A consortium of university hospitals studies remote keyhole surgery and needs a four-arm surgical robot cart for trials at its own sites. The surgeon sits at a separate console, joined by optical fibre. At the table, three arms work cutting instruments and one an endoscope through ports in the abdominal wall. The wall must not be strained at a port, even if control fails.

Nurses roll the cart in, set the arms by hand or at the controls, drape them, and change instruments without breaking sterility. After a power cut or emergency stop every arm stays where it is, and staff can still push the cart away. Surfaces are wiped with disinfectant daily. Researchers open and repair the arms themselves, and want each powered joint's angle measured apart from its motor's.

| Need | Target or limit |
|---|---|
| Volume | 50 a year |
| Build cost | €150,000 each, little tooling |
| Instruments | 8 mm shafts; 1.5 kg at each tip |
| Motion about a port | 100° fore and aft, ±90° across, 250 mm in |
| Load on any one port | 50 N sideways |
| Arms' common centre | 250 to 550 mm ahead of the base, or 350 mm beside it; height adjustable by 400 mm |
| Parking bay, arms ready to drape | 2.0 m wide, 2.2 m deep, 2,100 mm under the lintel |
| Mass | 850 kg |
| Stability (IEC 60601-1) | 5° slope in any position of use, 10° in transport |
| Driving | ramp of 1 in 12; 250 N push by staff |
| Supply | 230 V, 1,100 W, IEC 60320 C14 inlet; 30 minutes without mains |

---

**A heavy crown on a small base**

The arms must hang over the patient while the wheels stay clear of the table. Four arms straight off a column would force the base in under the table, so I gather them on a turning hub under a boom. That puts the weight high and far forward. I allow 40 kg an arm and 23 kg for the hub: at full reach, 183 × 9.81 × 1.355 = 2.4 kN m about the column. With the hub reversed, the beams swung outward and the boom's own weight added, I design for 4 kN m.

The lintel settles the column. The boom's top has to rise to about 2,500 mm, and a fixed mast that high would not enter the bay. I slide a square ram over a short mast, with 460 mm of stroke. Four size 25 rails carry it on eight carriages in two rows 300 mm apart. The moment gives 4,000 / 0.3 = 13.3 kN a row, or 3.3 kN a carriage, against 26.5 kN. The mast is steel box, 139.7 × 190.5 × 12.7; where its slots weaken it, it sees about 25 MPa.

A patient lies under this load, so one screw isn't enough. Two 32 × 10 ball screws share a nut bar. About 330 kg hangs on them, 3.2 kN. The motor's 22 N m gives 2π × 22 / 0.010 × 0.9 = 12 kN. The second screw has only an encoder and a brake, which needs 3,240 × 0.010 / 2π = 5.2 N m and has 8.

The boom turns on a crossed roller ring with a 147.5 mm roller circle. 2 × 4,000 / 0.1475 = 54 kN, against 76.8 kN static. Its hollow actuator gives 265 N m; a floor 3° out of level asks 4,000 × sin 3° = 209. The nose slides 450 mm out of the boom on two size 20 rails, so nobody has to shunt the cart to centre the arms.

Stability and mass pull against each other. The chassis is a 25.4 mm steel plate, structure and ballast at once, with six more plates bolted on: 270 × 380 × 25.4, 20 kg each. Even so, a boom at full reach to the side is too much. The swing is therefore enabled only with all four electric feet down, and past 30° only with the nose drawn right in. The wheels drive only with the boom ahead.

**Keeping the port still**

Control software could hold the port point, but the brief wants it held when control fails. A curved rail would do it and would crowd the neighbouring arm. I choose a parallelogram with sides of 285 and 245 mm. The yaw axis runs through the port, and the spar that carries the instrument pivots 245 mm from it, so geometry fixes the point against faults in yaw, pitch and insertion. Column, boom, hub and tilt could still move it: how their torque is locked out in surgery has to be worked out.

Outside rods would catch the drape. Over 120° of travel, even a well-set single rod falls to sin 30° = 0.5 of its lever at both ends. Steel bands over equal pulleys inside the links keep all of it. A solid 1 mm band would see 193,000 × 1 / 40 = 4,800 MPa in bending. Ten plies of 0.1 mm see 480. The drive band's peak pull, 92 / 0.023 = 4.0 kN, adds 345 MPa on 11.6 mm², with yield at 1,500. Preload, fatigue and the welds of the keys, whose heat softens the strip, have still to be calculated. The posts that hold the fixed pulleys end in a 12 mm square. There 92 N m gives 256 MPa in shear before any bore is deducted; mild steel yields at about 136, so they are hardened 42CrMo4.

Tilt, yaw and pitch share one Ø74 servo cartridge: frameless motor, 160:1 strain wave gear, crossed roller bearing and brake. A thin tube on the output runs back through the hollow rotor, guards the cable and turns a second encoder ring, which gives the researchers their joint angle. Twelve a cart makes 600 a year, enough to build and test as a batch, and a site can swap one. Link lids bonded to their torque arms still need a way to be freed. Pitch needs about 3.3 × 9.81 × 0.45 + 2.4 × 9.81 × 0.25 = 20 N m for spar and links, and is rated at 40. The tilt carries the whole outstretched arm, so it gets a longer motor and a stronger brake.

Driving the set-up joints as well would mean sixteen more braked servos. The cost aim decides: beam swing, beam reach, arm lift and wrist turn are set by hand, with one release button an arm. The rotary ones hold by a 2 N m brake behind a 50:1 gear, 100 N m. A 200 N constant-force spring balances the lift, and a small motor on its drum makes up the difference.

Insertion runs on an 8 × 2 ball screw: 2π × 0.03 / 0.002 × 0.9 = 85 N. Spar, carriage and payload together weigh at most 47 N.

**The sterile border**

Motors can't be sterilised and instruments must be. Between them lies a single-use printed adapter with five captive discs. Sprung discs below give way until rib and slot meet, so a nurse needn't align the discs. The instrument latches on top and comes off with a pinch; sterility through a change is to be tested. Its housing is PPSU, which survives the autoclave. The cannula sits in an insulating single-use liner that carries the drape, and the clamp grips it by a waist, which places the port point.

**Building fifty**

Injection moulds would not pay back at this volume. The base covers are thermoformed ABS with 3° of draft on the apron; small rounded covers are printed PA12; column covers are laser-cut sheet with rolled corners. Boom, nose, beams and lift housings are extrusions, so a die replaces long milling. Links are milled from 6061 plate, since their bearing seats need the mill anyway.

The ram's inside is a raw tube wall, 1,010 mm long, that no ordinary cutter reaches. I cast resin chocks between it and the carriages once it stands plumb. Eight 10 mm dowels, reamed at assembly, lead the boom's moment in: 4,000 / 0.222 = 18 kN on a wall, 9 kN a dowel, 142 MPa on the 6.35 mm wall.

Apart from the endoscope's lead, the arms' cables run mostly inside, through hollow actuators, spindles and cartridges, with loops at the slides. The leads go through with contacts crimped on and get their plug housings afterwards.

Assembly starts with the chassis and its electrics, then mast and ram. The base covers drop over the column before boom and hub go on, and the arms come last. The battery comes out through a rear hatch. The supplies are worse: helm off, column cover up, base lid up.

**Against the brief**

- **Port motion:** met for an arm on its own; 120°, ±120° and at least 287 mm past the port. With neighbours close by, to be tested.
- **Payload:** to be tested. Stretched out with 1.5 kg, I estimate 69 N m on the tilt, over its rated 64 but under its 120 peak; in surgery its brake holds, for turning it would carry the port away. It turns only to set the arm, with the tip, 0.73 m from its axis, empty: 69 − 1.5 × 9.81 × 0.73 = 58 N m, to be measured. A level tool at full depth bends at least 7 mm beyond its cannula under that load. The strands are to be tested. The 7.94 mm shafts meet the 8 mm size. Can the surgeons work with the bend?
- **50 N on one port:** met in the arm. The beam swing sees 50 × 1.31 = 66 N m; on a floor 3° out, the outstretched arm's weight adds an estimated 14. A brake of 80 N m might slip there, so it has 100: above 66 + 14 = 80, and below the 127 that its gear takes at peak. The tilt sees 106 N m: its gear takes 120 at peak, and its brake holds 1.2 × 160 = 192. The boom swing sees up to 209 + 50 × 2.83 = 351 N m, over its rated 265: its brake must be ordered to hold that.
- **Arms' centre:** met; 190 to 640 mm ahead, 364 beside with the nose in, 460 in height.
- **Bay:** met; 1,760 wide, 1,920 deep, and 2,041 high with the column down.
- **Mass:** missed, at about 970 kg. Without the 122 kg of ballast it would just pass, but stability comes first. I see no cheap way to shed 120 kg: can the hospitals' floors and lifts take it?
- **Stability:** estimated to tip at 13° on its feet, to be tested. If the feet are released without power in the worst pose, that falls to an estimated 9°, to be tested too. On a base 60 mm narrower on each side it would be 5°, with no margin: the centre of gravity then lies some 850 mm up, where 60 mm are worth 4°. The 10° in transport isn't shown: the angle with the boom ahead has to be calculated, then tested.
- **Ramp:** met; the wheels push 2 × 50 / 0.0625 = 1,600 N and the ramp asks 800.
- **250 N push:** the handle bears it, with 64 MPa at the lower bolts of its steel spine. Whether it rolls the unpowered cart, with the wheels' gears driven back, is to be tested.
- **Power cut and stop:** each joint down to the insertion has a brake: 8 N m against 5.2 on the column, 192 against 69 on the tilt. What those of boom, hub and insertion hold isn't given and must be specified. Roll, wrist and jaws have none: 1.5 kg at 24 mm turns the wrist with 0.35 N m, which can drive its gears back, so they need brakes unless a test shows that they hold. Two pull knobs free wheels and feet.
- **Separate joint angles:** met on tilt and yaw, and on pitch at its drive pulley, short of the band. Boom swing and hub have a second encoder at the output, the nose has a scale, and the column's encoder sits on the second screw, which only the nut bar turns. Missed on insertion, roll, wrist and jaws. The insertion needs a scale, which the model doesn't have yet: beside its rail the spar leaves 9.5 mm, and a tape and reader that fit there have to be found. Autoclaved instruments can hardly carry an encoder: may roll, wrist and jaws go without?
- **Disinfectant:** the coatings are to be tested, and so are bare acrylic and polycarbonate, which alcohol can craze.
- **Supply:** the C14 inlet is fitted. The 1,000 W unit must reach 91 % efficiency to stay within 1,100 W, to be tested. The battery's 960 Wh lasts 52 minutes at 1,100 W: met.
- **Cost:** not costed. Hand-set joints, the common cartridge, thermoformed covers and extrusions serve it.

design.py (build123d, millimetres) builds the pieces and their assembly, and ends with product, the parts list, where each made piece names the folder of its shop programs. Part 1 of 7:

FILE: design.py
"""Four-arm surgical robot cart: base, lifting column, telescoping boom, hub and four remote-centre arms."""
from collections import defaultdict
from contextlib import contextmanager
from functools import cache
from math import acos, asin, atan, atan2, cos, degrees, hypot, pi, radians, sin, tan

from build123d import *


# ---- Pose. Arm: hand (+1 right), seat on the hub, beam's heading, lift's distance, wrist's heading, middle of the swing
ARMS = {1: (-1, 180, 181, 598, 162.5, 200), 2: (-1, 117, 147, 584, 132.5, 125), 3: (1, 63, 33, 584, 47.5, 55), 4: (1, 0, -1, 598, 17.5, -20)}
SHORT_TOOL_ARM, CAMERA_ARM = 2, 3
TILT_POSE, PITCH_POSE = 21, 23

# ---- Ranges from the pose
COLUMN_RANGE, BOOM_SWING, BOOM_RANGE, HUB_TURN = (-75, 385), 90, (-300, 150), 170
BEAM_SWING, REACH_TRAVEL, LIFT_RANGE, SETUP_TURN = 100, 250, (-230, 70), 135
TILT_RANGE, YAW_TURN, PITCH_RANGE, INSERTION_RANGE = (-21, 69), 120, (-7, 113), (-55, 260)  # drawn right back, the longest tool's tip is 7 inside its cannula
ROLL_TURN, WRIST_TURN, FOOT_STROKE = 270, 80, 65

# ---- Fits and screws
PRESS, SEAT, SLIP, MILLED_SLIP, BOND, LEAD_IN = 0.03, 0.01, 0.04, 0.16, 0.05, 0.5
SEAT_6801, SEAT_686, SEAT_608, SEAT_16004, ENCODER_SEAT, PIVOT_SEAT, OUTPUT_SEAT = 21.03, 13.03, 22.03, 42.03, 12.02, 55.03, 65.03
CLEAR = {2.5: 2.9, 3: 3.4, 4: 4.5, 5: 5.5, 6: 6.6, 8: 9, 10: 11, 12: 13.5}
HEAD = {2.5: 4.5, 3: 5.5, 4: 7, 5: 8.5, 6: 10, 8: 13, 10: 16, 12: 18}  # ISO 4762
COARSE = {2.5: 0.45, 3: 0.5, 4: 0.7, 5: 0.8, 6: 1, 8: 1.25, 10: 1.5, 12: 1.75}
SHEET, PLATE, THICK_PLATE, WASHER_T = 1.9, 6.35, 9.53, 1.6
TAB_WASHER_T, KEYWAY_W, KEYWAY_FLOOR = 1.25, 5.5, 10.2  # DIN 5406 MB5

# ---- Base
BASE_HALF, BASE_FRONT, BASE_REAR, BASE_FRONT_R, BASE_REAR_R = 540, -715, 530, 110, 40
SKIRT_Z, SHELL_Z, CREASE_Z, SHELL_WALL, SHELL_DRAFT, SKIRT_T = 55, 92, 178, 3.7, 4.5, 3.04
SIDE_SLOPE, FRONT_SLOPE, REAR_SLOPE = 0.36, 0.44, 0.06
DECK_Z, DECK_RISE, DECK_EDGE_R, TRAY_DEPTH = 434, 3.4, 25, 10
SEAM, SEAM_GAP, GASKET_T = [(-800, 357), (-200, 357, 45), (-15, 204, 45), (600, 204)], 2, 2.4
SHELL_STEP = [(68, SHELL_Z), (79, 113), (142, 113), (167, 158), (600, 158)]
ACCENT = [(71, 93), (165, 93), (197, 155), (168, 155), (144, 111), (81, 111)]
SLOT_Z, PLINTH_Z, PLINTH_W = 329, 446, 336
LID_OPENING = (128, 149, 40)  # half width, half length, corner
CHASSIS_Z, CHASSIS_T, CHASSIS_INSET = 60, 25.4, 4
CHASSIS_TOP = CHASSIS_Z + CHASSIS_T
WHEEL_X, WHEEL_Y, WHEEL_D, WHEEL_W = 470, -520, 125, 55
CASTOR_X, CASTOR_Y, CASTOR_D, CASTOR_TRAIL, CASTOR_H = 410, 400, 100, 35, 130
FEET = {"front": (455, -650, 20), "rear": (485, 276, 0)}  # x, y, and how far out they stand
BRACED = {f"{side} {end} foot": SKIRT_Z - out for side in ("left", "right") for end, (_, _, out) in FEET.items()}
BALLAST_X, BALLAST_Y, BATTERY_Y, RACK_Y = 300, 60, 400, -380
BALLAST_PLATES = 3  # a side: in the worst pose that its interlocks allow, the cart tips at 13 degrees on its feet and at 9 on its wheels alone (IEC 60601-1)
BATTERY = (300, 170, 180)
BLOCK_X, BLOCK_YS = 518, (-380, 20)
TRESTLE_X, TRESTLE_LEGS, TREAD_YS, TREAD_T = 250, (-440, 276), (-485, 385), 4.76
HATCH_Z, HATCH, HATCH_T, HATCH_CUT = 321, (340, 196), 3, (50, 9)

# ---- Column
COLUMN_W, COLUMN_R, BAND_TOP, COLLAR_Z, COLLAR_TOP = 300, 50, 509, 1322, 1363
RAM_COVER_GAP, RAM_COVER_R, RAM_COVER_Z = 15, 36, 950
FOOT_PLATE_Z, MAST_Z, MAST_TOP, PIER_X, PIER_BAR = 249.2, 300, 1635, 110, (50.8, 241.3)
MAST_W, MAST_D, MAST_WALL = 139.7, 190.5, 12.7
RAM_W, RAM_WALL, RAM_Z, RAM_TOP, RAM_CAP_T = 228.6, 6.35, 855, 1865, 31.75
CHOCK_T, CAP_CHOCK_T = 3.5, 1.5  # resin cast between the ram's raw inside and what is screwed to it
RAM_INSIDE, RAM_COVER_W = RAM_W / 2 - RAM_WALL, RAM_W + 2 * (RAM_COVER_GAP + SHEET)
COLUMN_RAIL_Y, COLUMN_RAIL_L, COLUMN_CARRIAGE_ZS = 55, 880, (905, 1205)
LIFT_SCREW_Y, LIFT_SCREW_TOP, NUT_BLOCK_H, NUT_BLOCK_HALF, LUG_SCREW_X = 50, 1400, 40, 81, 27
SPINE_T, SPINE_TOP = 12.7, 1105
SPINE_Y = COLUMN_W / 2 - SHEET - SPINE_T
LAMP_Z, STRIP_Y, STRIP_Z, COVER_SEAM = 815, 92, (682, 1250), (86, 88)
STRIP_LEAD = [(STRIP_Y + 3, STRIP_Z[0] + 15)]
HELM_HALF, HELM_Z, HELM_KNEE, HELM_TOP = 110, 945, (385, 1005), 1143
HANDLE_D, HANDLE_WALL, HANDLE_BEND, GRIP_X = 31.75, 3, 50, 150
HANDLE_PATH = [(25, 335, 974), (135, 335, 974), (275, 354, 912), (285, 478, 854)]
HELM_SHELF_Z = HANDLE_PATH[0][2] + HANDLE_D / 2

# ---- Boom and hub
BOOM_HALF, BOOM_Z, BOOM_FLOOR, BOOM_TOP, BOOM_FRONT, BOOM_REAR, BOOM_WALL, BOOM_LID = 115, 1916, 1930, 2115, -660, 350, 8, 4.76
BOOM_CHAMFER, BOOM_LIP = 8, 94
NOSE_HALF, NOSE_Z, NOSE_FLOOR, NOSE_EAVES, NOSE_TOP, NOSE_REAR = 105, 1960, 1979, 2088, 2100, -95
NOSE_CHIN, NOSE_BROW, NOSE_FALL, NOSE_CAP_Z, NOSE_LIGHT_Z = 106, 164, 2.5, 2056, (1970, 1990)
TONGUE_HALF, TONGUE_L, NOSE_LAMP = 70, 60, (-115, 1987)
HOME_SWITCH = (-18, 1982)
NOSE_READER_Y, NOSE_SCALE_L, NOSE_SCALE_T = -560, BOOM_RANGE[1] - BOOM_RANGE[0] + 40, 1.5
BOOM_RAIL_X, BOOM_CARRIAGE_YS, BOOM_SCREW_Z, BOOM_MOTOR_Y = 70, (-440, -140), 2035, 240
HUB_Y, HUB_D, HUB_Z, HUB_FLOOR, HUB_ROOF, HUB_TOP, NECK_D = -1205, 216, 1740, 1758, 1905, 1927, 204
PIVOT_R, LUG_R, DISC_T, DISC_RIM = 165, 55, 10, 5
# Bolted crossed roller rings: bore, outside, width, roller circle, inner and outer bolt circle, screw, screws a circle
SWING_RING, HUB_RING = (90, 210, 25, 147.5, 112, 187, 8, 12), (80, 165, 22, 124, 97, 148, 5, 10)  # RU148, RU124
SLEW_PILOT, SOLE_D, SOLE_PILOT, SOLE_SINKS = 2, 226, 60, (16, 10.5)
# Hollow actuators: flange, body, length, output, output's height, bore, bolt circle, screw
SWING_DRIVE, HUB_DRIVE = (170, 142, 120, 130, 25.4, 46, 158, 6), (142, 118, 105, 112, 18, 36, 132, 5)

# ---- Profile rails: rail's width, height, screw and its seat; carriage's height, gap, width, length, hole pitches, screw, depth
RAIL = {9: (9, 6.5, 3, 3), 15: (15, 15, 4, 9.7), 20: (20, 17.5, 5, 9), 25: (23, 22, 6, 13)}
CARRIAGE = {9: (10, 2, 20, 40, 16, 15, 3, 3), 15: (28, 4.3, 34, 62, 26, 26, 4, 6), 20: (30, 4.6, 44, 78, 36, 32, 5, 7), 25: (36, 5.5, 48, 84, 35, 35, 6, 9)}
RAIL_PITCH, BUFFER_D = 60, 10
RAIL_STOP, RAIL_STOP_SINK, PAD_L, PAD_Z = (16, 34, 27.5), 10, 8, 22.6  # the rail runs on under the pad, up to the stop

# ---- Spindle of beam swing and set-up turn, from its flange up
SPINDLE_D, SPINDLE_L, SPINDLE_FLANGE, SPINDLE_TIP, SPINDLE_FLAT = 25, 160, 7.5, 20, 8.5
TAPER_OD, TAPER_W, TAPER_ZS = 47, 15, (8, 53.5)  # 32005
TAPER_SEAT, SPINDLE_SEAT = TAPER_OD - PRESS, SPINDLE_D + 2 * SEAT
SPINDLE_BRAKE_Z, STOP_R, STOP_PIN, STOP_TAIL = 80, 30, 8, 7.5  # the stop pin's tail dowels the flange to what carries it
SPINDLE_BRAKE_ZS = 36, 65  # the tops of the brake's gear and of its magnet

# ---- Beam and lift
BEAM_Z, BEAM_HALF_W, BEAM_HALF_H, ROOT_L, BEAM_L, TENON_L = 1834, 47, 66, 120, 649, 70
BEAM_RAIL_Y, BEAM_RAIL_Z, SADDLE_T, SADDLE_Z = 20, 38, 10, 1776
LIFT_BACK, LIFT_FRONT, LIFT_HALF, LIFT_Z, LIFT_TOP, LIFT_WALL_X, GUIDE_T = -83, 51, 56, 1521, 1891, -76, 12
LIFT_MID = (LIFT_BACK + LIFT_FRONT) / 2
SADDLE_Y = BEAM_RAIL_Y + CARRIAGE[15][0]
LIFT_OFFSET = SADDLE_Y + SADDLE_T + LIFT_HALF
TUBE_D, TUBE_BORE, TUBE_SEAT, SLEEVE_H = 92, 76.2, 77.5, 107
TUBE_TOP = LIFT_Z - LIFT_RANGE[0]
HEAD_H = LIFT_TOP - LIFT_RANGE[1] - TUBE_TOP
DRUM_Z, DRUM_D, COIL_D, COIL_W, SHOE_Y, SHOE_Z, STRIP_L = 1860, 48, 58, 70, 33, 45, 350
LIFT_RAIL_L, RUNNER_Z = LIFT_RANGE[1] - LIFT_RANGE[0] + CARRIAGE[20][3], HEAD_H - CARRIAGE[20][3] / 2  # its carriage bears 200 N m, twice the arm's worst moment
TAIL_T, TAIL_H, TAIL_SCREW_Z, ANCHOR_H, ANCHOR_FRONT, TAIL_BAR_T, HEAD_T = 1.4, 16, 5.5, 12.7, 42, 4.76, 8
STRIP_SEAT = CARRIAGE[20][0] - CARRIAGE[15][0]
LIFT_LOOP_GAPS = (6, 14)  # the two cable loops hang so far over the guide at the lower stop

# ---- Wrist
TILT_Z, TILT_D, TILT_L, YAW_D, YAW_L, YAW_DROP, YAW_RING, NECK_TUBE = 1230, 88, 149, 80, 137, 85, 7, 57.15
NECK_BLEND = 7
ELBOW_R, ELBOW_UNDER, ELBOW_TOP, ELBOW_IN, ELBOW_OUT = 42, 52, 98, 66, 108
CENTRE_TO_TILT, CENTRE_TO_YAW = 730, 662  # along the yaw axis from the remote centre

# ---- Servo cartridge, from the face that it drives
CARTRIDGE_D, CAN_D, FLANGE_D, FLANGE_FACE, RING_THREAD = 74, 55, 40, -2, (68, 0.75)
OUTPUT_BEARING_Z, CUP_Z, SPLINE_Z, SPLINE_TOP, CAN_Z, CAN_SEAT, WEB_TOP = 6, 18, 39.3, 46.8, 50, 55, 61
STACK_Z, STACK_L, ROTOR_BEARING_ZS, CAN_TOP, BRAKE_L, DRIVER_Z = 56.5, 14, (48.5, 75.5), 82.5, 14, 108
WAVE_H, ENCODER_H, BRIDGE_ZS = 1, 7, (4.8, 9.3)  # the last two from the encoder's foot
ROTOR_D, ROTOR_FLAT, SERVO_RATIO, BOARD_T = 12, 5.3, 160, 1.6
TILT_STACK, TILT_BRAKE = 11, 10  # by so much the tilt's motor and brake are longer
GUARD_D, GUARD_BORE, GUARD_ZS, LEAD_ANGLE = 6.35, 5.35, (8, 108.5), 315

# ---- Links: length, radius at the near and far end, tray's depth, lid's thickness, pulley's diameter and height
LINK_1, LINK_2, LINK_3 = (330, 34, 41, 36, 12, 46, 19), (245, 32, 34, 34, 6, 40, 13.7), (285, 33, 28, 37.5, 9.5, 40, 15.5)
LINK_GAP, LINK_WALL, LINK_3_SIDE = 2, 3, -(LINK_3[3] + LINK_3[4]) / 2
LINK_2_SIDE = LINK_GAP - LINK_3_SIDE
LINK_1_SIDE = LINK_2_SIDE + LINK_2[3] + LINK_2[4] + LINK_GAP
AXLE_D, AXLE_BORE, AXLE_HALF, AXLE_SHIM_T, AXLE_CAP_D, YOKE_HALF = 20, 14, 22, 0.5, 26, 13.5
PULLEY_W, PULLEY_RIM, BAND_W, BAND_T, BAND_CLAMP_T, PIVOT_BEARING_Z = 16, 1.5, 5.8, 1, 3.2, 1.5
LINK_PAD_TOP, KNUCKLE_PAD_X, KNUCKLE_BOLT_SEAT, KNUCKLE_LEAD_Z = PIVOT_BEARING_Z + 10, 245, 6, 17
KEY_W, KEY_DEPTH, PRESSER_D = 8, 2, 64.6
POST_D, POST_SQUARE, POST_CORNER, POST_GRIP, POST_ROOF, POST_CABLE, POST_BUSH = 16, 12, 1.3, 8.5, 3, 7, (18, 5)
ARM_L, ARM_RS, ARM_T, ARM_BRIDGE = 30, (14, 10), 6.5, 4.2  # the posts' torque arm
PITCH_SIDE, KNUCKLE_R, KNUCKLE_NOSE = LINK_1_SIDE + 18, 39, -30
KNUCKLE_BACK = CENTRE_TO_YAW - LINK_1[0] - LINK_3[0]

# ---- Spar, carriage and tool: x behind the tool's axis, z up it from the remote centre
SPAR_ANGLE = 33.5
PIVOT_X, PIVOT_Z = LINK_2[0] * sin(radians(SPAR_ANGLE)), LINK_2[0] * cos(radians(SPAR_ANGLE))
SPAR_FRONT, SPAR_SEAT, SPAR_WEB, SPAR_BACK, SPAR_HALF, SPAR_TOP, SPAR_TOE = 62, 70, 74, 102, 20, 595, 34
SPAR_RAIL_Z, SPAR_RAIL_L, SPAR_CARRIAGE_Z, SPAR_KEY_Z = 360, 420, 478, 513
FEED_X, FEED_BLOCK_ZS, BLADE_Y, BLADE_Z, BLADE_H, FLEX_Y = 88, (222, 578), 10.25, 500, 16, 12.5
FLEX_HOLE, FLEX_LOOP_Z, SPAR_EARTH, SPAR_LUG_T = (14.5, 466), 548, (-6, 143), 1.2
BACK_PLATE_X, CARRIAGE_FRONT, CARRIAGE_HALF, CARRIAGE_Z = 52, -18, 28, 454
DECK_UNDER, ADAPTER_Z, TOOL_Z, TOOL_BASE_TOP, TOOL_TOP = 538, 554, 566, 573, 602
RIB_W, RIB_H, DISC_D, DISC_Z, DISC_TRAVEL, DISC_PIN_Z, ADAPTER_FLOOR = 2.4, 2, 8.5, 550, 2.3, 552, 1.5
DISC_SPRING = (0.5, 6, 3, 8.5, 6)  # wire, outside, active coils, free and fitted length
GEAR_MODULE, GEAR_TEETH, GEAR_W, ROLL_DISC_ANGLE = 0.7, 30, 4, 36
SHAFT_D, SHAFT_BORE = 7.938, 6.538  # 8 mm tool shaft from 5/16 inch tube
SHAFT_TOP, SHAFT_END, SHORT_SHAFT_END, WRIST_DROP, JAW_DROP, JAW_L, JAW_T = 577.5, -43, 6, 12, 9, 15, 1.52
STRAND_D, SPOOL_D, SPOOL_PIN, SPOOL_TOP, STRAND_Z, COLLAR_ZS = 0.5, 5.2, 4, 598.5, 588.5, (591, 595.2)
IDLER_R, IDLER_PITCH, IDLER_PIN, FAIRLEAD = 5, 1.05, 4, (27, 8.5)
TIP_D, TIP_SOCKET, TIP_PIN, TONGUE_T, FORK_W, JAW_HUB_T, JAW_SPRING = 7.9, 7.2, 2, 2, 5, 0.6, 0.36
WRIST_PULLEY_R, GUIDE_RISE, WRIST_PULLEY_YS, SEAL_RISE = 2, 4.7, (1.38, 2.11), 20
CATCH_X, CATCH_Y, CATCH_Z, CATCH_D, CATCH_FLOOR, CATCH_TRAVEL = 4, 21, 546, 10, 8, 2
CATCH_STUD, STUD_SINK, CATCH_SPRING = (4, 10, 7, 3), 2, (0.6, 7, 3, 10, 7)  # shoulder, its length, head, its height; the spring as the discs'
LATCH_XS, LATCH_ZS, LATCH_EYE_ZS, LATCH_T, LATCH_SLIT, LATCH_BITE = (21, 34), (559, 594), (562, 567), 2, 1.7, 1
PAD_ZS, PAD_T, TOOL_BACK, TOOL_HALF, PEG_D = (575, 589), 1.5, 49, 26, 5
TOOL_WINDOW, TOOL_COVER, TOOL_COVER_T, SHAFT_BEARING_Z, TOOL_BOSS_D = (21.5, (586.5, 595.2)), (23.5, (584.5, 596.7)), 0.91, 563, 26
ROLLER_R, ROLLER_D, ROLLER_L, FLUSH_AT, FLUSH_D = 7.4, 2, 4, (-2, 0), 6.2
CANNULA_D, CANNULA_BORE, CANNULA_END, CANNULA_HEAD_D, WAIST_D, CLAMP_Z = 11.112, 8.5, -31, 22, 19, (81, 111)
LINER_T, JAW_HALF = 1.5, 15.5
WAIST_Z, JAW_BORE = (CLAMP_Z[0] - LINER_T - 0.1, CLAMP_Z[1] + LINER_T + 0.1), WAIST_D + 2 * LINER_T
LATCH_X, STUD_Z, STUD_ENTRY = sum(LATCH_XS) / 2, CATCH_Z + CATCH_D / 2 - STUD_SINK, CATCH_TRAVEL - 0.4

UP, DOWN, RIGHT, LEFT, BACK, FRONT = (0, 0, 1), (0, 0, -1), (1, 0, 0), (-1, 0, 0), (0, 1, 0), (0, -1, 0)
CUT, KEEP = Mode.SUBTRACT, Mode.INTERSECT


# ======== Hole patterns
def polar(r, angle):
    return r * cos(radians(angle)), r * sin(radians(angle))


def circle(d, count, start=0):
    return [polar(d / 2, start + 360 * k / count) for k in range(count)]


def grid(us, vs):
    return [(u, v) for u in us for v in vs]


def pair(half, middle=0):
    return middle - half, middle + half


def row(pitch, count, middle=0):
    return [middle + pitch * (k - (count - 1) / 2) for k in range(count)]


def shifted(points, du, dv):
    return [(u + du, v + dv) for u, v in points]


def swapped(points):
    return [(v, u) for u, v in points]


def at_x(x, points):
    return [(x, y, z) for y, z in points]


def at_y(y, points):
    return [(x, y, z) for x, z in points]


def at_z(z, points):
    return [(x, y, z) for x, y in points]


CENTRE = [(0, 0)]
WHEEL_BOLTS, FOOT_BOLTS, BRIDGE_BOLTS = grid(pair(28), pair(84)), grid(pair(35), [0]), circle(226, 4, 45)
PIER_BOLTS, BALLAST_BOLTS, STRAP_BOLTS = grid([0], row(95, 3)), grid([0], pair(130)), grid(pair(175), [0])
RACK_BOLTS, POSTS = grid(pair(228), pair(205)), grid(pair(135), pair(48))
# Units on the rack: place, size
RACK_UNITS = {"Motor supply": ([(-150, 0)], (127, 295, 41)), "Logic supply": ([(-61, -95)], (38, 160, 97)), "Brake supply": ([(0, -95)], (70, 160, 80)),
              "Cart drive": ([(160, -100)], (100, 160, 120)), "Contactor": ([(65, -145), (65, -45)], (45, 60, 78))}
CONTROLLER_AT, SAFETY_AT, BOARD_HOLES = (0, 110), (140, 110), grid(pair(45), pair(30))
CARD, CARRIAGE_BOARD, DRIVER_BOARD = (-50, -35, 50, 35), (9, -25, 44, 25), (9, 52)
PLUG_PEGS, FIBRE_PEGS = grid(pair(17.7), pair(2.5)) + grid([16], pair(2.5, -10)), grid([30.5], (12.25, 26.75))
CARD_PLUGS, DRIVER_PLUG, BUTTON_PLUG, FLEX_PLUG = grid(row(27, 3), pair(28)) + grid(pair(42), [0]), 31, (-19.5, 6.7), (31, 8)
MAST_BOLTS = grid(pair((MAST_W - MAST_WALL) / 2), pair(60)) + grid(pair(40), pair((MAST_D - MAST_WALL) / 2))
GEARBOX_BOLTS, COLUMN_BRAKE_BOLTS = grid(pair(54), pair(30)), circle(90, 3, 270)
LIFT_NUT_BOLTS = [polar(32.5, a) for a in (0, 180, 225, 315)]
SPINE_BOLTS, HELM_BOLTS = grid(pair(30), pair(12, 275)), grid(pair(32), pair(26, 1062))
CAP_BOLTS, CAP_DOWELS, CAP_DOWEL = grid(pair(70), [RAM_TOP - RAM_CAP_T / 2]), grid(pair(40), [RAM_TOP - RAM_CAP_T / 2]), (10, 20)
RAM_COVER_BACK, RAM_COVER_SIDE = grid(pair(55), (1000, 1820)), [(0, 1000)]
COVER_SCREWS = grid(pair(70), (BAND_TOP + 12, COLLAR_Z - 12))
HELM_SCREWS = grid(pair(55), [290])
BOOM_RAIL_Y = (sum(BOOM_CARRIAGE_YS) - sum(BOOM_RANGE)) / 2
BOOM_RAIL_L = BOOM_CARRIAGE_YS[1] - BOOM_CARRIAGE_YS[0] + BOOM_RANGE[1] - BOOM_RANGE[0] + CARRIAGE[20][3] + 2 * PAD_L
RAIL_STOP_SCREWS = grid([RAIL_STOP[0] / 2], pair(11))
BOOM_STOP_SCREWS = [(x + v, BOOM_RAIL_Y + s * (BOOM_RAIL_L / 2 + u)) for x, s in grid(pair(BOOM_RAIL_X), (-1, 1)) for u, v in RAIL_STOP_SCREWS]
SWING_BOLTS, HUB_BOLTS = [circle(sizes[4], sizes[7], 180 / sizes[7]) for sizes in (SWING_RING, HUB_RING)]
SOLE_BOLTS, NOSE_READER_SCREWS = circle(204, 12, 15), grid([0], pair(19))
BOOM_LID_SCREWS = grid(pair(BOOM_LIP + 5), row(93, 11, -155))  # the lid closes the section against twist
BOOM_END_SCREWS = grid(pair(BOOM_HALF - BOOM_WALL + 1), (BOOM_Z + 9, BOOM_TOP - 9))
NOSE_LID_SCREWS, NOSE_COVER_SCREWS = grid(pair(89), row(340, 4, -650)), grid(pair(61), [-47])
NUT_PLATE_BOLTS = grid(pair(99), [NOSE_EAVES - 5]) + grid(pair(30), [NOSE_Z + 6])
BOOM_NUT_BOLTS, BOOM_MOTOR_BOLTS, BOOM_BRACKET_BOLTS = circle(38, 4, 45), circle(70, 4, 45), grid(pair(50), pair(12.5, BOOM_MOTOR_Y + 5))
DRUM_BOLTS, DISC_SCREWS = circle(200, 6, 30), circle(110, 2, 90)
SPINDLE_BOLTS, SPINDLE_BRAKE_BOLTS, TUBE_SCREW_Z = circle(62, 8, 22.5), circle(60, 3), 63
TENON_BOLTS, BEAM_CAP_SCREWS = grid(pair(25, ROOT_L + TENON_L / 2), pair(29)), grid((-14, 16), pair(61))
BEAM_COVER_SCREWS, ROOT_COVER_SCREWS, GREASE_Z = grid(row(75, 7, 396), pair(61)), grid(pair(19, 83), pair(39)), 28
BEAM_RAIL_L = REACH_TRAVEL + CARRIAGE[15][3] + PAD_L
BEAM_STOP_SCREWS = [(BEAM_L - BEAM_RAIL_L - u, z + v) for z in pair(BEAM_RAIL_Z) for u, v in RAIL_STOP_SCREWS]
RAIL_SCREWS = {9: row(RAIL_PITCH, 7), 15: row(RAIL_PITCH, 6), 20: row(RAIL_PITCH, 14, 5), 25: row(RAIL_PITCH, 15)}
LIFT_RAIL_SCREWS, LIFT_PORTS = row(RAIL_PITCH, 6, 4), grid([LIFT_WALL_X], pair(49)) + grid([39], pair(44))
SADDLE_LOW, SADDLE_HIGH, SHOE_SCREWS, DRUM_SCREWS = grid(row(35, 3), [BEAM_Z - BEAM_RAIL_Z]), pair(42), pair(18), grid([0], pair(COIL_W / 2 + 6.5))
HEAD_BOLTS, ANCHOR_BOLTS = [[polar((TUBE_D + TUBE_BORE) / 4, a) for a in angles] for angles in ((66, 120, 240, 294), pair(25))]
TAIL_SCREWS = grid(row(26, 3), [TAIL_SCREW_Z])
LIFT_BOARD, LIFT_BOARD_SCREWS = (14, 72), circle(60, 3, 60)
LIFT_PLUGS = {"Bus in": (-17, 0), "Bus out": (19, 0), "Lift lead": (-4, -19), "Lift brake": (-6, 26), "Turn brake": (-4, 18)}
FLANGE_HOLES, CUP_SCREWS, SPLINE_HOLES = circle(30, 8), circle(24, 8, 22.5), circle(62, 12)  # the tilt has a screw in each; yaw and pitch need fewer
FLANGE_BOLTS, MOUNT_SCREWS, CAN_SCREWS, TILT_SCREWS = FLANGE_HOLES[1::2], SPLINE_HOLES[1::2], SPLINE_HOLES[::6], SPLINE_HOLES[1:6] + SPLINE_HOLES[7:]
BRAKE_SCREWS, DRIVER_SCREWS = circle(40, 3), circle(40, 2, 90)
ELBOW_LID_SCREWS, KNUCKLE_BOLTS, KNUCKLE_COVER_SCREW = grid(pair(27), [28]), grid([-48], pair(17)) + [(-60, 0)], [(-48, 0)]
FORK_PLUG = [(LINK_3[0] - 25, 0)]  # beside the spar's bearing
LID_SCREW_XS = {LINK_1: (42, 87, 225), LINK_2: (42, 138, 195), LINK_3: (42, 138, 230)}
LID_SCREW_INSET, LID_RING_ANGLES = 3.6, row(55, 5, 180)  # five more stand round the hub that a lid hangs from
HUB_SCREWS, HUB_DOWELS, PRESSER_SCREWS = circle(24.4, 6), [polar(12, a) for a in (30, 150, 210, 330)], circle(60, 6, 30)
END_SCREWS = [PRESSER_SCREWS[0], PRESSER_SCREWS[-1]]  # round the middle link's far end; their standoffs also clamp the presser ring
YOKE_SCREWS, STRIP_SCREWS, CLAMP_SCREWS = grid(pair(17), pair(33, PIVOT_Z)), grid(pair(16.7), (275, 560)), grid([43], (88, 104))
DECK_SCREWS, CARRIAGE_COVER_SCREWS, CARRIAGE_BOARD_SCREWS = grid(pair(24.5), [ADAPTER_Z - 8]), grid(pair(24), [469]), grid([28], pair(19))
ROLL_DISC = polar(GEAR_MODULE * GEAR_TEETH, ROLL_DISC_ANGLE)
DISCS = {"roll": ROLL_DISC, "spare": (ROLL_DISC[0], -ROLL_DISC[1]), "wrist": (41, 0), "jaw a": (41, 17), "jaw b": (41, -17)}
PEGS, LIGHT_HOLES, TOOL_SCREWS = grid([-10.5], pair(14)), grid([-6], pair(17)), grid([2], pair(19.5))


# ======== Sketches
def outline(*corners):
    """A polygon through corners (u, v) or (u, v, radius)."""
    with BuildSketch() as sketch:
        with BuildLine():
            Polyline(*[c[:2] for c in corners], close=True)
        make_face()
        for u, v, r in (c for c in corners if len(c) == 3 and c[2]):
            fillet(sketch.vertices().sort_by_distance((u, v, 0))[0], r)
    return sketch.sketch


def panel(us, vs, r=0):
    return outline((us[0], vs[0], r), (us[1], vs[0], r), (us[1], vs[1], r), (us[0], vs[1], r))


def discs(d, points=CENTRE):
    with BuildSketch() as sketch:
        with Locations(*points):
            Circle(d / 2)
    return sketch.sketch


def lozenge(length, near, far):
    """Two circles, at the origin and along +u, and the tangents between them."""
    lean = 90 + degrees(asin((far - near) / length))
    (a, b), (c, d) = polar(near, lean), polar(far, lean)
    with BuildSketch() as sketch:
        with BuildLine():
            ThreePointArc((a, b), (-near, 0), (a, -b))
            Line((a, -b), (length + c, -d))
            ThreePointArc((length + c, -d), (length + far, 0), (length + c, d))
            Line((length + c, d), (a, b))
        make_face()
    return sketch.sketch


def upright_slot(u, vs, width):
    """A slot along v, vs over its round ends."""
    return Pos(u, vs[0] + width / 2) * Rot(0, 0, 90) * lozenge(vs[1] - vs[0] - width, width / 2, width / 2)


def blended(first, second, r, mode=Mode.ADD):
    """Two sketches joined or cut, with the corners between them rounded."""
    with BuildSketch() as sketch:
        add(first)
        add(second, mode=mode)
        ends = [(e @ t, e % t) for e in sketch.edges() for t in (0, 1)]
        ways = {v: [way for at, way in ends if (at - Vector(v)).length < 1e-4] for v in sketch.vertices()}
        fillet([v for v, (a, b) in ways.items() if abs(a.dot(b)) < 0.99], r)
    return sketch.sketch


def stop_groove(r, sweep, width):
    with BuildSketch() as sketch:
        with BuildLine(mode=Mode.PRIVATE):
            path = CenterArc((0, 0), r, -sweep / 2, sweep)
        SlotArc(path.edge(), width)
    return sketch.sketch


def spur(module, teeth, backlash=0.06):
    """Involute teeth, 20 degrees, the first on +u."""
    pitch = module * teeth / 2
    base, root, tip = pitch * cos(radians(20)), pitch - 1.25 * module, pitch + module
    involute = lambda r: tan(acos(base / r)) - acos(base / r)
    half = lambda r: degrees((pi * module / 2 - backlash) / (2 * pitch) + involute(pitch) - involute(max(r, base)))
    radii = (root, base, pitch, tip)
    flanks = [(r, -half(r)) for r in radii] + [(r, half(r)) for r in radii[::-1]]
    return outline(*[polar(r, 360 * k / teeth + a) for k in range(teeth) for r, a in flanks])


# ======== Features of the part that is being built
def along_x(sketch, xs, mode=Mode.ADD):
    extrude(Plane.YZ.offset(xs[0]) * sketch, xs[1] - xs[0], dir=RIGHT, mode=mode)


def along_y(sketch, ys, mode=Mode.ADD):
    extrude(Plane.XZ.offset(-ys[0]) * sketch, ys[1] - ys[0], dir=BACK, mode=mode)


def along_z(sketch, zs, mode=Mode.ADD):
    extrude(Plane.XY.offset(zs[0]) * sketch, zs[1] - zs[0], dir=UP, mode=mode)


def block(xs, ys, zs, r=0, mode=Mode.ADD):
    along_z(panel(xs, ys, r), zs, mode)


def turned(*profile, mode=Mode.ADD):
    """Revolves a closed profile of (diameter, z) about z."""
    revolve(Plane.XZ * outline(*[(d / 2, *rest) for d, *rest in profile]), Axis.Z, mode=mode)


def ring(bore, d, zs, edge=0):
    """A ring about z, its edges chamfered."""
    lo, hi = zs
    if not edge:
        return turned((bore, lo), (d, lo), (d, hi), (bore, hi))
    turned((bore, lo + edge), (bore + 2 * edge, lo), (d - 2 * edge, lo), (d, lo + edge), (d, hi - edge), (d - 2 * edge, hi), (bore + 2 * edge, hi), (bore, hi - edge))


def drill(mouths, out, d, depth):
    """Holes that open toward out. A hole of a screw's own size is tapped."""
    with Locations(*[Plane(mouth, z_dir=out) for mouth in mouths]):
        Cylinder(d / 2, depth, align=(Align.CENTER, Align.CENTER, Align.MAX), mode=CUT)


def led_in(mouths, out, d, depth):
    """Seats with a lead-in chamfer."""
    drill(mouths, out, d, depth)
    with Locations(*[Plane(mouth, z_dir=out) for mouth in mouths]):
        Cone(d / 2 - LEAD_IN, d / 2 + LEAD_IN, 2 * LEAD_IN, align=(Align.CENTER, Align.CENTER, Align.MAX), mode=CUT)


def counterbore(mouths, out, size, depth, sink):
    drill(mouths, out, CLEAR[size], depth)
    drill(mouths, out, HEAD[size] + (0.5 if size < 5 else 1), sink)


def countersink(mouths, out, size, depth):
    """For ISO 10642 heads."""
    drill(mouths, out, CLEAR[size], depth)
    with Locations(*[Plane(mouth, z_dir=out) for mouth in mouths]):
        Cone(size / 2, 1.12 * size, 0.62 * size, align=(Align.CENTER, Align.CENTER, Align.MAX), mode=CUT)


def radial(d, angle, z):
    """The mouth and the direction of a hole in the side of a cylinder."""
    return [(*polar(d / 2, angle), z)], (*polar(1, angle), 0)


def carriage_holes(size, u=0, v=0):
    return grid(pair(CARRIAGE[size][4] / 2, u), pair(CARRIAGE[size][5] / 2, v))


# ======== The list of pieces
PIECES = {}
AL, AL_HARD, AL_PROFILE, AL_SHEET = "aluminium 6061-T6", "aluminium 7075-T6", "aluminium 6063-T6", "aluminium 5052-H32"
STEEL, SHAFT_STEEL, ALLOY_STEEL, STAINLESS, NYLON, ACETAL = "mild steel S235", "steel C45", "alloy steel 42CrMo4", "stainless steel 316", "PA12", "acetal (POM)"
WHITE, BLACK, GREY, FRAME_GREY = "#e9e9ec paint", "#18181a paint", "#5c5c60 paint", "#55585c paint"
BLACK_PLASTIC, BARE, BRIGHT, GUNMETAL, BLACK_ANODISED = "black plastic", "aluminium", "stainless steel", "#6b6462 anodised", "#1c1c1e anodised"


def piece(name, **entry):
    def listed(make):
        PIECES[name] = entry
        return cache(make)
    return listed


def made(name, material, finish, **more):
    return piece(name, folder=name.lower().replace(" ", "_"), material=material, finish=finish, **more)


def bought(name, sold_as, grams, finish="steel", material="steel", **more):
    return piece(name, bought=sold_as, grams=grams, finish=finish, material=material, **more)


def threads(mouths, out, d, depth, pitch=None, male=False):
    return [{"male": male, "d": d, "pitch": pitch or COARSE[d], "from": m, "to": tuple(Vector(m) - Vector(out) * depth)} for m in mouths]


# ======== Base
def base_plan(side=0, front=0, rear=0, less=0):
    """The base's outline, drawn in at its sides, front and rear; less comes off its corner radii."""
    x, y0, y1 = BASE_HALF - side, BASE_FRONT + front, BASE_REAR - rear
    return outline((-x, y0, BASE_FRONT_R - less), (x, y0, BASE_FRONT_R - less), (x, y1, BASE_REAR_R - less), (-x, y1, BASE_REAR_R - less))


def flank(z, wall):
    """The section of the sloping flanks at z, one wall inside them."""
    insets = [SHELL_DRAFT + s * (z - CREASE_Z) + wall * hypot(1, s) for s in (SIDE_SLOPE, FRONT_SLOPE, REAR_SLOPE)]
    return Plane.XY.offset(z) * base_plan(*insets, wall)


def square(w, r):
    return panel(pair(w / 2), pair(w / 2), r)


@cache
def shell_body(wall, z0, z1):
    apron = lambda z: Plane.XY.offset(z) * base_plan(*[wall + SHELL_DRAFT * (z - SHELL_Z) / (CREASE_Z - SHELL_Z)] * 3, wall)
    under, over = pair(5, CREASE_Z - wall / 5)
    with BuildPart() as body:
        loft([apron(z0), apron(under), flank(over, wall), flank(z1, wall)], ruled=True)
    return body.part


def deck_frame(wall):
    return Pos(0, 0, DECK_Z - wall) * Rot(DECK_RISE, 0, 0)


def rear_y(z):
    return BASE_REAR - SHELL_DRAFT - REAR_SLOPE * (z - CREASE_Z)


TREAD = deck_frame(SHELL_WALL) * Pos(0, 0, -TRAY_DEPTH - TREAD_T)
REAR_FLANK = Pos(0, rear_y(HATCH_Z), HATCH_Z) * Rot(degrees(atan(REAR_SLOPE)) - 90, 0, 0)
HATCH_SCREWS, TRESTLE_BOLTS = grid(pair(HATCH[0] / 2 + 9), pair(70)), [(0, y) for leg in TRESTLE_LEGS for y in pair(9, leg)]


@cache
def lid_body(wall, z0):
    deck = Plane(deck_frame(wall))
    with BuildPart() as body:
        loft([flank(z0, wall), flank(500, wall)], ruled=True)
        split(bisect_by=deck, keep=Keep.BOTTOM)
        fillet(body.faces().sort_by(Axis.Z)[-1].edges(), DECK_EDGE_R - wall)
        tray = lambda grow: panel(pair(285 + grow), (-500 - grow, 400 + grow), 60 + grow)
        loft([deck.offset(-TRAY_DEPTH) * tray(wall / 6), deck.offset(2) * tray(36 + wall / 6)], ruled=True, mode=CUT)
        floor, rim = body.faces().filter_by(deck).sort_by(Axis(deck.origin, deck.z_dir))
        fillet(rim.inner_wires()[0].edges() + floor.edges(), 50)
        plinth = lambda grow: square(PLINTH_W + 2 * grow, 62 + grow)
        loft([Plane.XY.offset(PLINTH_Z - wall - 45) * plinth(45 - 0.41 * wall), Plane.XY.offset(PLINTH_Z - wall) * plinth(-0.41 * wall)], ruled=True)
        fillet(body.faces().filter_by(Plane.XY).sort_by(Axis.Z)[-1].edges(), 16 - wall)
    return body.part


def seam(rise):
    return [(y, z + rise, *r) for y, z, *r in SEAM]


def seam_slope(rise, chords=10):
    """Points (y, z) of the seam, round its upper corner, down its slope and round the lower one."""
    (a, top, r), (b, low, _) = seam(rise)[1:3]
    fall = atan2(top - low, b - a)
    arc = [(r * sin(fall * k / chords) - r * tan(fall / 2), r * cos(fall * k / chords) - r) for k in range(chords + 1)]
    return shifted(arc, a, top) + [(b - u, low - v) for u, v in arc[::-1]]


@made("Base shell", "ABS", WHITE)
def make_base_shell():
    with BuildPart() as shell:
        add(shell_body(0, SHELL_Z, 370))
        add(shell_body(SHELL_WALL, 80, 380), mode=CUT)
        along_x(outline(*seam(-SEAM_GAP / 2), (600, 500), (-800, 500)), pair(600), CUT)
        along_x(outline((SHELL_STEP[0][0], 50), *SHELL_STEP, (600, 50)), pair(600), CUT)
    return shell.part


@made("Base lid", "ABS", WHITE)
def make_base_lid():
    (x, y, r), (d, off) = LID_OPENING, HATCH_CUT
    run = HATCH[0] - d
    with BuildPart() as lid:
        add(lid_body(0, 195))
        add(lid_body(SHELL_WALL, 185), mode=CUT)
        along_x(outline(*seam(SEAM_GAP / 2), (600, 100), (-800, 100)), pair(600), CUT)
        block(pair(x), pair(y), (400, 500), r, CUT)
        drill(at_z(PLINTH_Z, POSTS), UP, CLEAR[6], SHELL_WALL)
        loft([Pos(-run / 2, rear_y(z) + off, z) * lozenge(run, d / 2, d / 2) for z in pair(HATCH[1] / 2, HATCH_Z)], ruled=True, mode=CUT)
        with Locations(REAR_FLANK):
            drill(at_z(1, HATCH_SCREWS), UP, 2.3, 6)
    return lid.part


@made("Service hatch", "ABS", WHITE)
def make_service_hatch():
    """The battery with its fuses comes out here"""
    with BuildPart() as hatch:
        block(pair(HATCH[0] / 2 + 17), pair(HATCH[1] / 2 + 9), (0, HATCH_T), 16)
        drill(at_z(HATCH_T, HATCH_SCREWS), UP, CLEAR[3], HATCH_T)
    return hatch.part


@bought("Disc gasket", "square-section sealing ring 124 x 3 x 5.8", 7, "black rubber", "rubber EPDM")
def make_disc_gasket():
    """Drawn free: the disc's screws squeeze it by 14%."""
    return plain(124, 130, pair(2.9, -DISC_RIM / 2))


@bought("Neck blend", "aluminium-filled epoxy resin filler for powder coating", 2, WHITE, "resin")
def make_neck_blend():
    return weld_blend(TILT_D)


@bought("Yaw blend", "aluminium-filled epoxy resin filler for powder coating", 2, WHITE, "resin")
def make_yaw_blend():
    return weld_blend(YAW_D)


def weld_blend(d):
    """Filler over the weld between the wrist's neck, which points down, and a drum along y; it is sanded to a cove."""
    with BuildPart() as blend:
        along_y(discs(d), pair(50))
        along_z(discs(NECK_TUBE), (-60, 0))
        bare = blend.part
        fillet([edge for edge in blend.edges() if edge.geom_type not in (GeomType.LINE, GeomType.CIRCLE)], NECK_BLEND)
        add(bare, mode=CUT)
    return blend.part


@bought("Seam gasket", "self-adhesive EPDM sealing strip 3 x 2.4, cut to length", 35, "#6a6a6e rubber", "rubber EPDM")
def make_seam_gasket():
    """Drawn free: the lid squeezes it by 17%."""
    with BuildPart() as gasket:
        loft([flank(z, 0.8) for z in (195, 370)], ruled=True)
        loft([flank(z, SHELL_WALL) for z in (185, 380)], ruled=True, mode=CUT)
        along_x(outline(*seam(-GASKET_T / 2), *seam(GASKET_T / 2)[::-1]), pair(600), KEEP)
    return gasket.part


@made("Tread plate", AL_SHEET, BARE)
def make_tread_plate():
    """Bonded under the lid's deck; it takes a step of 800 N at 60 MPa"""
    with BuildPart() as plate:
        block(pair(TRESTLE_X + 22), TREAD_YS, (0, TREAD_T), 50)
        block(pair(150), pair(160), (0, TREAD_T), 20, CUT)
    return plate.part


@made("Trestle", AL_SHEET, BARE)
def make_trestle():
    """Stands on the chassis and carries the tread plate"""
    top = lambda y: TREAD.position.Z + (y - TREAD.position.Y) * tan(radians(DECK_RISE))
    (a, b), (c, d) = [pair(18, leg) for leg in TRESTLE_LEGS]
    front, rear = TREAD_YS[0] + 15, TREAD_YS[1] - 15
    with BuildPart() as trestle:
        along_x(outline((front, top(front)), (front, top(front) - 40), (a, top(a) - 60), (a, CHASSIS_TOP), (b, CHASSIS_TOP), (b, top(b) - 50, 20), (c, top(c) - 50, 20), (c, CHASSIS_TOP),
                        (d, CHASSIS_TOP), (d, top(d) - 50, 20), (rear, top(rear) - 25), (rear, top(rear))), pair(THICK_PLATE / 2))
        drill(at_z(CHASSIS_TOP, TRESTLE_BOLTS), DOWN, 5, 14)
    return trestle.part


@made("Shell block", AL, BARE)
def make_shell_block():
    """Bonded inside the shell and screwed to the chassis"""
    wall = lambda z: BASE_HALF - SHELL_WALL - BLOCK_X - SHELL_DRAFT * (z + CHASSIS_TOP - SHELL_Z) / (CREASE_Z - SHELL_Z)
    with BuildPart() as part:
        along_y(outline((-10, 0), (15, 0), (wall(8), 8), (wall(50), 50), (10, 50), (10, 12, 7), (-10, 12)), pair(20))
        drill(at_z(0, CENTRE), DOWN, 6, 12)
    return part.part


def skirt_band():
    out = CHASSIS_INSET - SKIRT_T
    along_z(base_plan(out, out, out, out), (SKIRT_Z, 200))
    along_z(base_plan(*[CHASSIS_INSET] * 4), (SKIRT_Z, 200), CUT)


@made("Front skirt", AL_SHEET, BLACK)
def make_front_skirt():
    with BuildPart() as skirt:
        skirt_band()
        block(pair(600), (-800, SHELL_STEP[0][0]), (SKIRT_Z, SHELL_Z - 1), mode=KEEP)
    return skirt.part


SKIRT_STEP = [(SHELL_STEP[0][0] + 1, SKIRT_Z), *shifted(SHELL_STEP[:-1], 1, -1)]
INLET_AT, FIBRE_AT, INLET_CUT, INLET_SCREWS = (-205, 122), (205, 122), (48, 28), grid(pair(30), [0])
SKIRT_EARTH = (-262, 122)  # the skirt carries the inlet, so it has an earth stud of its own
ISOLATOR_AT, RELEASE_PULLS = (0, 122), grid(pair(60), [122])


@made("Rear skirt", AL_SHEET, GREY)
def make_rear_skirt():
    with BuildPart() as skirt:
        skirt_band()
        along_x(outline(*SKIRT_STEP, (600, SKIRT_STEP[-1][1]), (600, SKIRT_Z)), pair(600), KEEP)
        along_y(panel(pair(INLET_CUT[0] / 2, INLET_AT[0]), pair(INLET_CUT[1] / 2, INLET_AT[1]), 2), (500, 540), CUT)  # IEC 60320 C14 module
        drill(at_y(BASE_REAR, shifted(INLET_SCREWS, *INLET_AT)), BACK, 3, 10)
        drill(at_y(BASE_REAR, [SKIRT_EARTH]), BACK, CLEAR[6], 10)
        drill(at_y(BASE_REAR, [ISOLATOR_AT, *RELEASE_PULLS]), BACK, 22.3, 10)  # IEC 60947-5-1, 22 mm
        drill(at_y(BASE_REAR, [FIBRE_AT]), BACK, 24, 10)
        drill(at_y(BASE_REAR, shifted(INLET_SCREWS, *FIBRE_AT)), BACK, 3, 10)
    return skirt.part


@made("Side accent", "acrylic", "#1246b4 plastic")
def make_side_accent():
    with BuildPart() as accent:
        along_x(outline(*ACCENT), pair(1))
    return accent.part


@made("Slot insert", "acrylic", BLACK_PLASTIC)
def make_slot_insert():
    with BuildPart() as insert:
        along_z(outline((-120, -15, 4), (120, -15, 4), (134, 15, 4), (-134, 15, 4)), (0, 2))
    return insert.part


def both_sides(points, x, y):
    return shifted(points, -x, y) + shifted(points, x, y)


@made("Chassis", STEEL, BLACK)
def make_chassis():
    zs = (CHASSIS_Z, CHASSIS_TOP)
    with BuildPart() as chassis:
        along_z(base_plan(*[CHASSIS_INSET] * 4), zs)
        for x in pair(WHEEL_X):
            block(pair(40, x), pair(70, WHEEL_Y), zs, 4, CUT)
        along_z(discs(186, both_sides(CENTRE, CASTOR_X, CASTOR_Y)), zs, CUT)
        for x, y, _ in FEET.values():
            along_z(discs(40, both_sides(CENTRE, x, y)), zs, CUT)
            drill(at_z(CHASSIS_TOP, both_sides(FOOT_BOLTS, x, y)), UP, 8, CHASSIS_T)
        for d, points in ((8, both_sides(WHEEL_BOLTS, WHEEL_X, WHEEL_Y) + both_sides(BRIDGE_BOLTS, CASTOR_X, CASTOR_Y)),
                          (CLEAR[12], both_sides(PIER_BOLTS, PIER_X, 0)), (12, both_sides(BALLAST_BOLTS, BALLAST_X, BALLAST_Y)),
                          (6, shifted(STRAP_BOLTS, 0, BATTERY_Y) + shifted(RACK_BOLTS, 0, RACK_Y) + [EARTH_AT]), (CLEAR[6], grid(pair(BLOCK_X), BLOCK_YS)), (4, BATTERY_BUFFERS),
                          (CLEAR[5], both_sides(TRESTLE_BOLTS, TRESTLE_X, 0))):
            drill(at_z(CHASSIS_TOP, points), UP, d, CHASSIS_T)
    return chassis.part


EARTH_AT, BATTERY_BUFFERS = (-228, 465), grid(pair(100), pair((BATTERY[1] + BUFFER_D) / 2, BATTERY_Y))

@made("Ballast plate", STEEL, FRAME_GREY)
def make_ballast_plate():
    with BuildPart() as plate:
        block(pair(135), pair(190), (0, CHASSIS_T), 15)
        drill(at_z(CHASSIS_T, BALLAST_BOLTS), UP, CLEAR[12], CHASSIS_T)
    return plate.part


@made("Castor bridge", STEEL, FRAME_GREY)
def make_castor_bridge():
    with BuildPart() as bridge:
        along_z(square(196, 18), (0, THICK_PLATE))
        drill(at_z(THICK_PLATE, BRIDGE_BOLTS), UP, CLEAR[8], THICK_PLATE)
        drill(at_z(THICK_PLATE, CENTRE), UP, CLEAR[12], THICK_PLATE)
    return bridge.part


@made("Bridge pillar", STEEL, "zinc steel")
def make_bridge_pillar():
    with BuildPart() as pillar:
        ring(CLEAR[8], 22, (0, CASTOR_H - CHASSIS_TOP))
    return pillar.part


@made("Battery strap", AL_SHEET, BARE)
def make_battery_strap():
    x, h, t = BATTERY[0] / 2 + 2, BATTERY[2], SHEET
    half = [(190, 0), (190, t), (x + t, t, t), (x + t, h + t, 2 * t)]
    inner = [(x, h, t), (x, 0, 2 * t)]
    mirrored = lambda corners: [(-u, *rest) for u, *rest in corners[::-1]]
    with BuildPart() as strap:
        along_y(outline(*half, *mirrored(half), *mirrored(inner), *inner), pair(50))
        drill(at_z(t, STRAP_BOLTS), UP, CLEAR[6], t)
    return strap.part


def unit_feet(size):
    return grid([0], pair(size[1] / 2 + 8))


@made("Rack plate", AL_SHEET, BARE)
def make_rack_plate():
    with BuildPart() as plate:
        block(pair(242), pair(220), (0, PLATE), 10)
        drill(at_z(PLATE, RACK_BOLTS), UP, CLEAR[6], PLATE)
        drill(at_z(PLATE, [p for spots, size in RACK_UNITS.values() for spot in spots for p in shifted(unit_feet(size), *spot)]), UP, 4, PLATE)
        drill(at_z(PLATE, shifted(BOARD_HOLES, *CONTROLLER_AT) + shifted(BOARD_HOLES, *SAFETY_AT)), UP, 3, PLATE)
    return plate.part


def card():
    with BuildPart() as board:
        block(CARD[::2], CARD[1::2], (0, BOARD_T))
        drill(at_z(BOARD_T, BOARD_HOLES), UP, 3.2, BOARD_T)
    return board.part


@made("Controller board", "FR4", "green")
def make_controller_board():
    with BuildPart() as board:
        add(card())
        drill(at_z(BOARD_T, FIBRE_PEGS), UP, 2.5, BOARD_T)
    return board.part


@made("Safety board", "FR4", "green")
def make_safety_board():
    return card()


@made("Hub board", "FR4", "green")
def make_hub_board():
    return card()


# ======== Column
@made("Pier", STEEL, FRAME_GREY)
def make_pier():
    with BuildPart() as pier:
        block(pair(PIER_BAR[0] / 2), pair(PIER_BAR[1] / 2), (CHASSIS_TOP, FOOT_PLATE_Z))
        drill(at_z(FOOT_PLATE_Z, PIER_BOLTS), UP, 12, 32)
        drill(at_z(CHASSIS_TOP, PIER_BOLTS), DOWN, 12, 32)
    return pier.part


LIFT_SCREWS, TRUNK_AT, FOOT_CABLE = grid([0], pair(LIFT_SCREW_Y)), (36, 0), (46, -3)
FOOT_PLATE_TOOLING, MAST_TOOLING = grid(pair(132), pair(122)), grid(pair(25), row(600, 3, 1000))  # hold them on the mill


@made("Foot plate", STEEL, FRAME_GREY)
def make_foot_plate():
    t = MAST_Z - FOOT_PLATE_Z
    with BuildPart() as plate:
        block(pair(145), pair(SPINE_Y), (FOOT_PLATE_Z, MAST_Z), 10)
        drill(at_z(MAST_Z, LIFT_SCREWS), UP, 41, t)
        led_in(at_z(MAST_Z, LIFT_SCREWS), UP, TAPER_SEAT, TAPER_W)
        led_in(at_z(FOOT_PLATE_Z, LIFT_SCREWS), DOWN, TAPER_SEAT, 26)
        drill(at_z(MAST_Z, [FOOT_CABLE]), UP, 14, t)
        drill(at_z(MAST_Z, both_sides(PIER_BOLTS, PIER_X, 0)), UP, CLEAR[12], t)
        drill(at_z(MAST_Z, POSTS), UP, 6, 15)
        drill(at_z(MAST_Z, FOOT_PLATE_TOOLING), UP, CLEAR[8], t)
        counterbore(at_z(FOOT_PLATE_Z, MAST_BOLTS), DOWN, 8, t, 9)
        drill(at_z(FOOT_PLATE_Z, shifted(GEARBOX_BOLTS, 0, LIFT_SCREW_Y)), DOWN, 6, 15)
        drill(at_z(FOOT_PLATE_Z, shifted(COLUMN_BRAKE_BOLTS, 0, -LIFT_SCREW_Y)), DOWN, 5, 14)
        drill(at_y(SPINE_Y, SPINE_BOLTS), BACK, 8, 18)
    return plate.part


CHOCK_FACE, CAP_HALF = RAM_INSIDE - CHOCK_T, RAM_INSIDE - CAP_CHOCK_T
LUG_BOLTS, LUG_SCREWS, LUG_SINK = grid(pair(LUG_SCREW_X), [NUT_BLOCK_H / 2]), [(-LUG_SCREW_X, 7), (LUG_SCREW_X, NUT_BLOCK_H - 7)], 11
MAST_SEAT = CHOCK_FACE - CARRIAGE[25][0]
COLUMN_RAIL_Z = MAST_TOP - COLUMN_RAIL_L / 2
MAST_SLOT = pair(44), (RAM_Z + COLUMN_RANGE[0], RAM_Z + NUT_BLOCK_H + COLUMN_RANGE[1])


@made("Mast", STEEL, FRAME_GREY)
def make_mast():
    with BuildPart() as mast:
        block(pair(MAST_W / 2), pair(MAST_D / 2), (MAST_Z, MAST_TOP), 19)
        block(pair(MAST_W / 2 - MAST_WALL), pair(MAST_D / 2 - MAST_WALL), (MAST_Z, MAST_TOP), 19 - MAST_WALL, CUT)
        along_y(panel(*MAST_SLOT, 7), pair(MAST_D), CUT)  # its ends stop the lift
        for s in (-1, 1):
            for y in pair(COLUMN_RAIL_Y):
                along_x(panel(pair(14, y), (MAST_TOP - COLUMN_RAIL_L - 12, MAST_TOP + 20), 10), sorted((s * MAST_SEAT, s * MAST_W)), CUT)
            drill(at_x(s * MAST_SEAT, shifted(grid(pair(COLUMN_RAIL_Y), RAIL_SCREWS[25]), 0, COLUMN_RAIL_Z)), (s, 0, 0), 6, MAST_WALL)
        drill(at_z(MAST_Z, MAST_BOLTS), DOWN, 8, 24)
        drill(at_x(MAST_W / 2, MAST_TOOLING), RIGHT, CLEAR[8], MAST_W)
    return mast.part


@made("Nut block", STEEL, "blackened steel")
def make_nut_block():
    with BuildPart() as part:
        block(pair(50), pair(NUT_BLOCK_HALF), (0, NUT_BLOCK_H), 8)
        drill(at_z(NUT_BLOCK_H, LIFT_SCREWS), UP, 50.5, NUT_BLOCK_H)
        drill(at_z(NUT_BLOCK_H, [TRUNK_AT]), UP, 18, NUT_BLOCK_H)
        for s in (-1, 1):
            drill(at_z(0, [(x, s * (y + LIFT_SCREW_Y)) for x, y in LIFT_NUT_BOLTS]), DOWN, 8, 19)
            drill(at_y(s * NUT_BLOCK_HALF, LUG_BOLTS), (0, s, 0), 8, 17)
            drill(at_y(s * NUT_BLOCK_HALF, LUG_SCREWS if s > 0 else [(-x, z) for x, z in LUG_SCREWS]), (0, s, 0), 5, 11)
    return part.part


@made("Ram lug", STEEL, "blackened steel")
def make_ram_lug():
    with BuildPart() as lug:
        block(pair(36), (NUT_BLOCK_HALF, CHOCK_FACE), (0, NUT_BLOCK_H))
        drill(at_y(CHOCK_FACE, LUG_BOLTS), BACK, CLEAR[8], 30)
        counterbore(at_y(CHOCK_FACE, LUG_SCREWS), BACK, 5, 30, LUG_SINK)
    return lug.part


CHOCKING = "steel-filled epoxy chocking resin, 130 MPa, {} ml"


@bought("Carriage chock", CHOCKING.format(10), 16, "grey plastic", "resin")
def make_carriage_chock():
    """Injected through the ram's wall once the ram stands plumb; the screws are tightened when it has set, so the tube's errors don't reach the rails."""
    with BuildPart() as chock:
        block(pair(29), pair(CARRIAGE[25][2] / 2), (0, CHOCK_T))
        drill(at_z(CHOCK_T, carriage_holes(25)), UP, CLEAR[6], CHOCK_T)
    return chock.part


@bought("Lug chock", CHOCKING.format(11), 16, "grey plastic", "resin")
def make_lug_chock():
    with BuildPart() as chock:
        block(pair(36), (CHOCK_FACE, RAM_INSIDE), (0, NUT_BLOCK_H))
        drill(at_y(RAM_INSIDE, LUG_BOLTS), BACK, CLEAR[8], CHOCK_T)
    return chock.part


@bought("Cap chock", CHOCKING.format(8), 13, "grey plastic", "resin")
def make_cap_chock():
    with BuildPart() as chock:
        block(pair(90), (CAP_HALF, RAM_INSIDE), (RAM_TOP - RAM_CAP_T, RAM_TOP))
        drill(at_y(RAM_INSIDE, CAP_BOLTS + CAP_DOWELS), BACK, CAP_DOWEL[0] + 0.2, CAP_CHOCK_T)
    return chock.part


RAM_CARRIAGE_HOLES = [p for y, z in grid(pair(COLUMN_RAIL_Y), COLUMN_CARRIAGE_ZS) for p in carriage_holes(25, y, z)]
RAM_LUG_HOLES = shifted(LUG_BOLTS, 0, RAM_Z)


@made("Ram", STEEL, FRAME_GREY)
def make_ram():
    with BuildPart() as ram:
        along_z(square(RAM_W, 16), (RAM_Z, RAM_TOP))
        along_z(square(2 * RAM_INSIDE, 16 - RAM_WALL), (RAM_Z, RAM_TOP), CUT)
        drill(at_x(RAM_W / 2, RAM_CARRIAGE_HOLES), RIGHT, CLEAR[6], RAM_W)
        drill(at_y(RAM_W / 2, RAM_LUG_HOLES + CAP_BOLTS), BACK, CLEAR[8], RAM_W)
        drill(at_x(RAM_W / 2, grid(pair(COLUMN_RAIL_Y), COLUMN_CARRIAGE_ZS)), RIGHT, CLEAR[6], RAM_W)  # the resin goes in here
        drill(at_y(RAM_W / 2, [(0, RAM_Z + NUT_BLOCK_H / 2)]), BACK, CLEAR[6], RAM_W)
        drill(at_x(RAM_W / 2, CAP_DOWELS), RIGHT, CAP_DOWEL[0], RAM_W)
        drill(at_y(RAM_W / 2, CAP_DOWELS), BACK, CAP_DOWEL[0], RAM_W)
        drill(at_x(RAM_W / 2, RAM_COVER_SIDE), RIGHT, 4, RAM_W)
        drill(at_y(RAM_W / 2, RAM_COVER_BACK), BACK, 4, 10)
    return ram.part


def slew_seat(bearing, drive, top, t):
    """The piloted seats of a crossed roller ring on a plate, and of its actuator under it."""
    upper = top - SLEW_PILOT
    lower = upper - drive[4]
    led_in(at_z(top, CENTRE), UP, bearing[1] + MILLED_SLIP, SLEW_PILOT)
    led_in(at_z(top - t, CENTRE), DOWN, drive[0] + MILLED_SLIP, lower - top + t)
    drill(at_z(upper, CENTRE), UP, drive[3] + 2, t)
    drill(at_z(upper, CENTRE), UP, bearing[3] + 2, 1)
    drill(at_z(upper, circle(bearing[5], bearing[7])), UP, bearing[6], drive[4] - 1)
    drill(at_z(lower, circle(drive[6], 4, 22.5)), DOWN, drive[7], 14)


CAP_TOOLING = grid(pair(90), pair(90))  # holds it on the mill
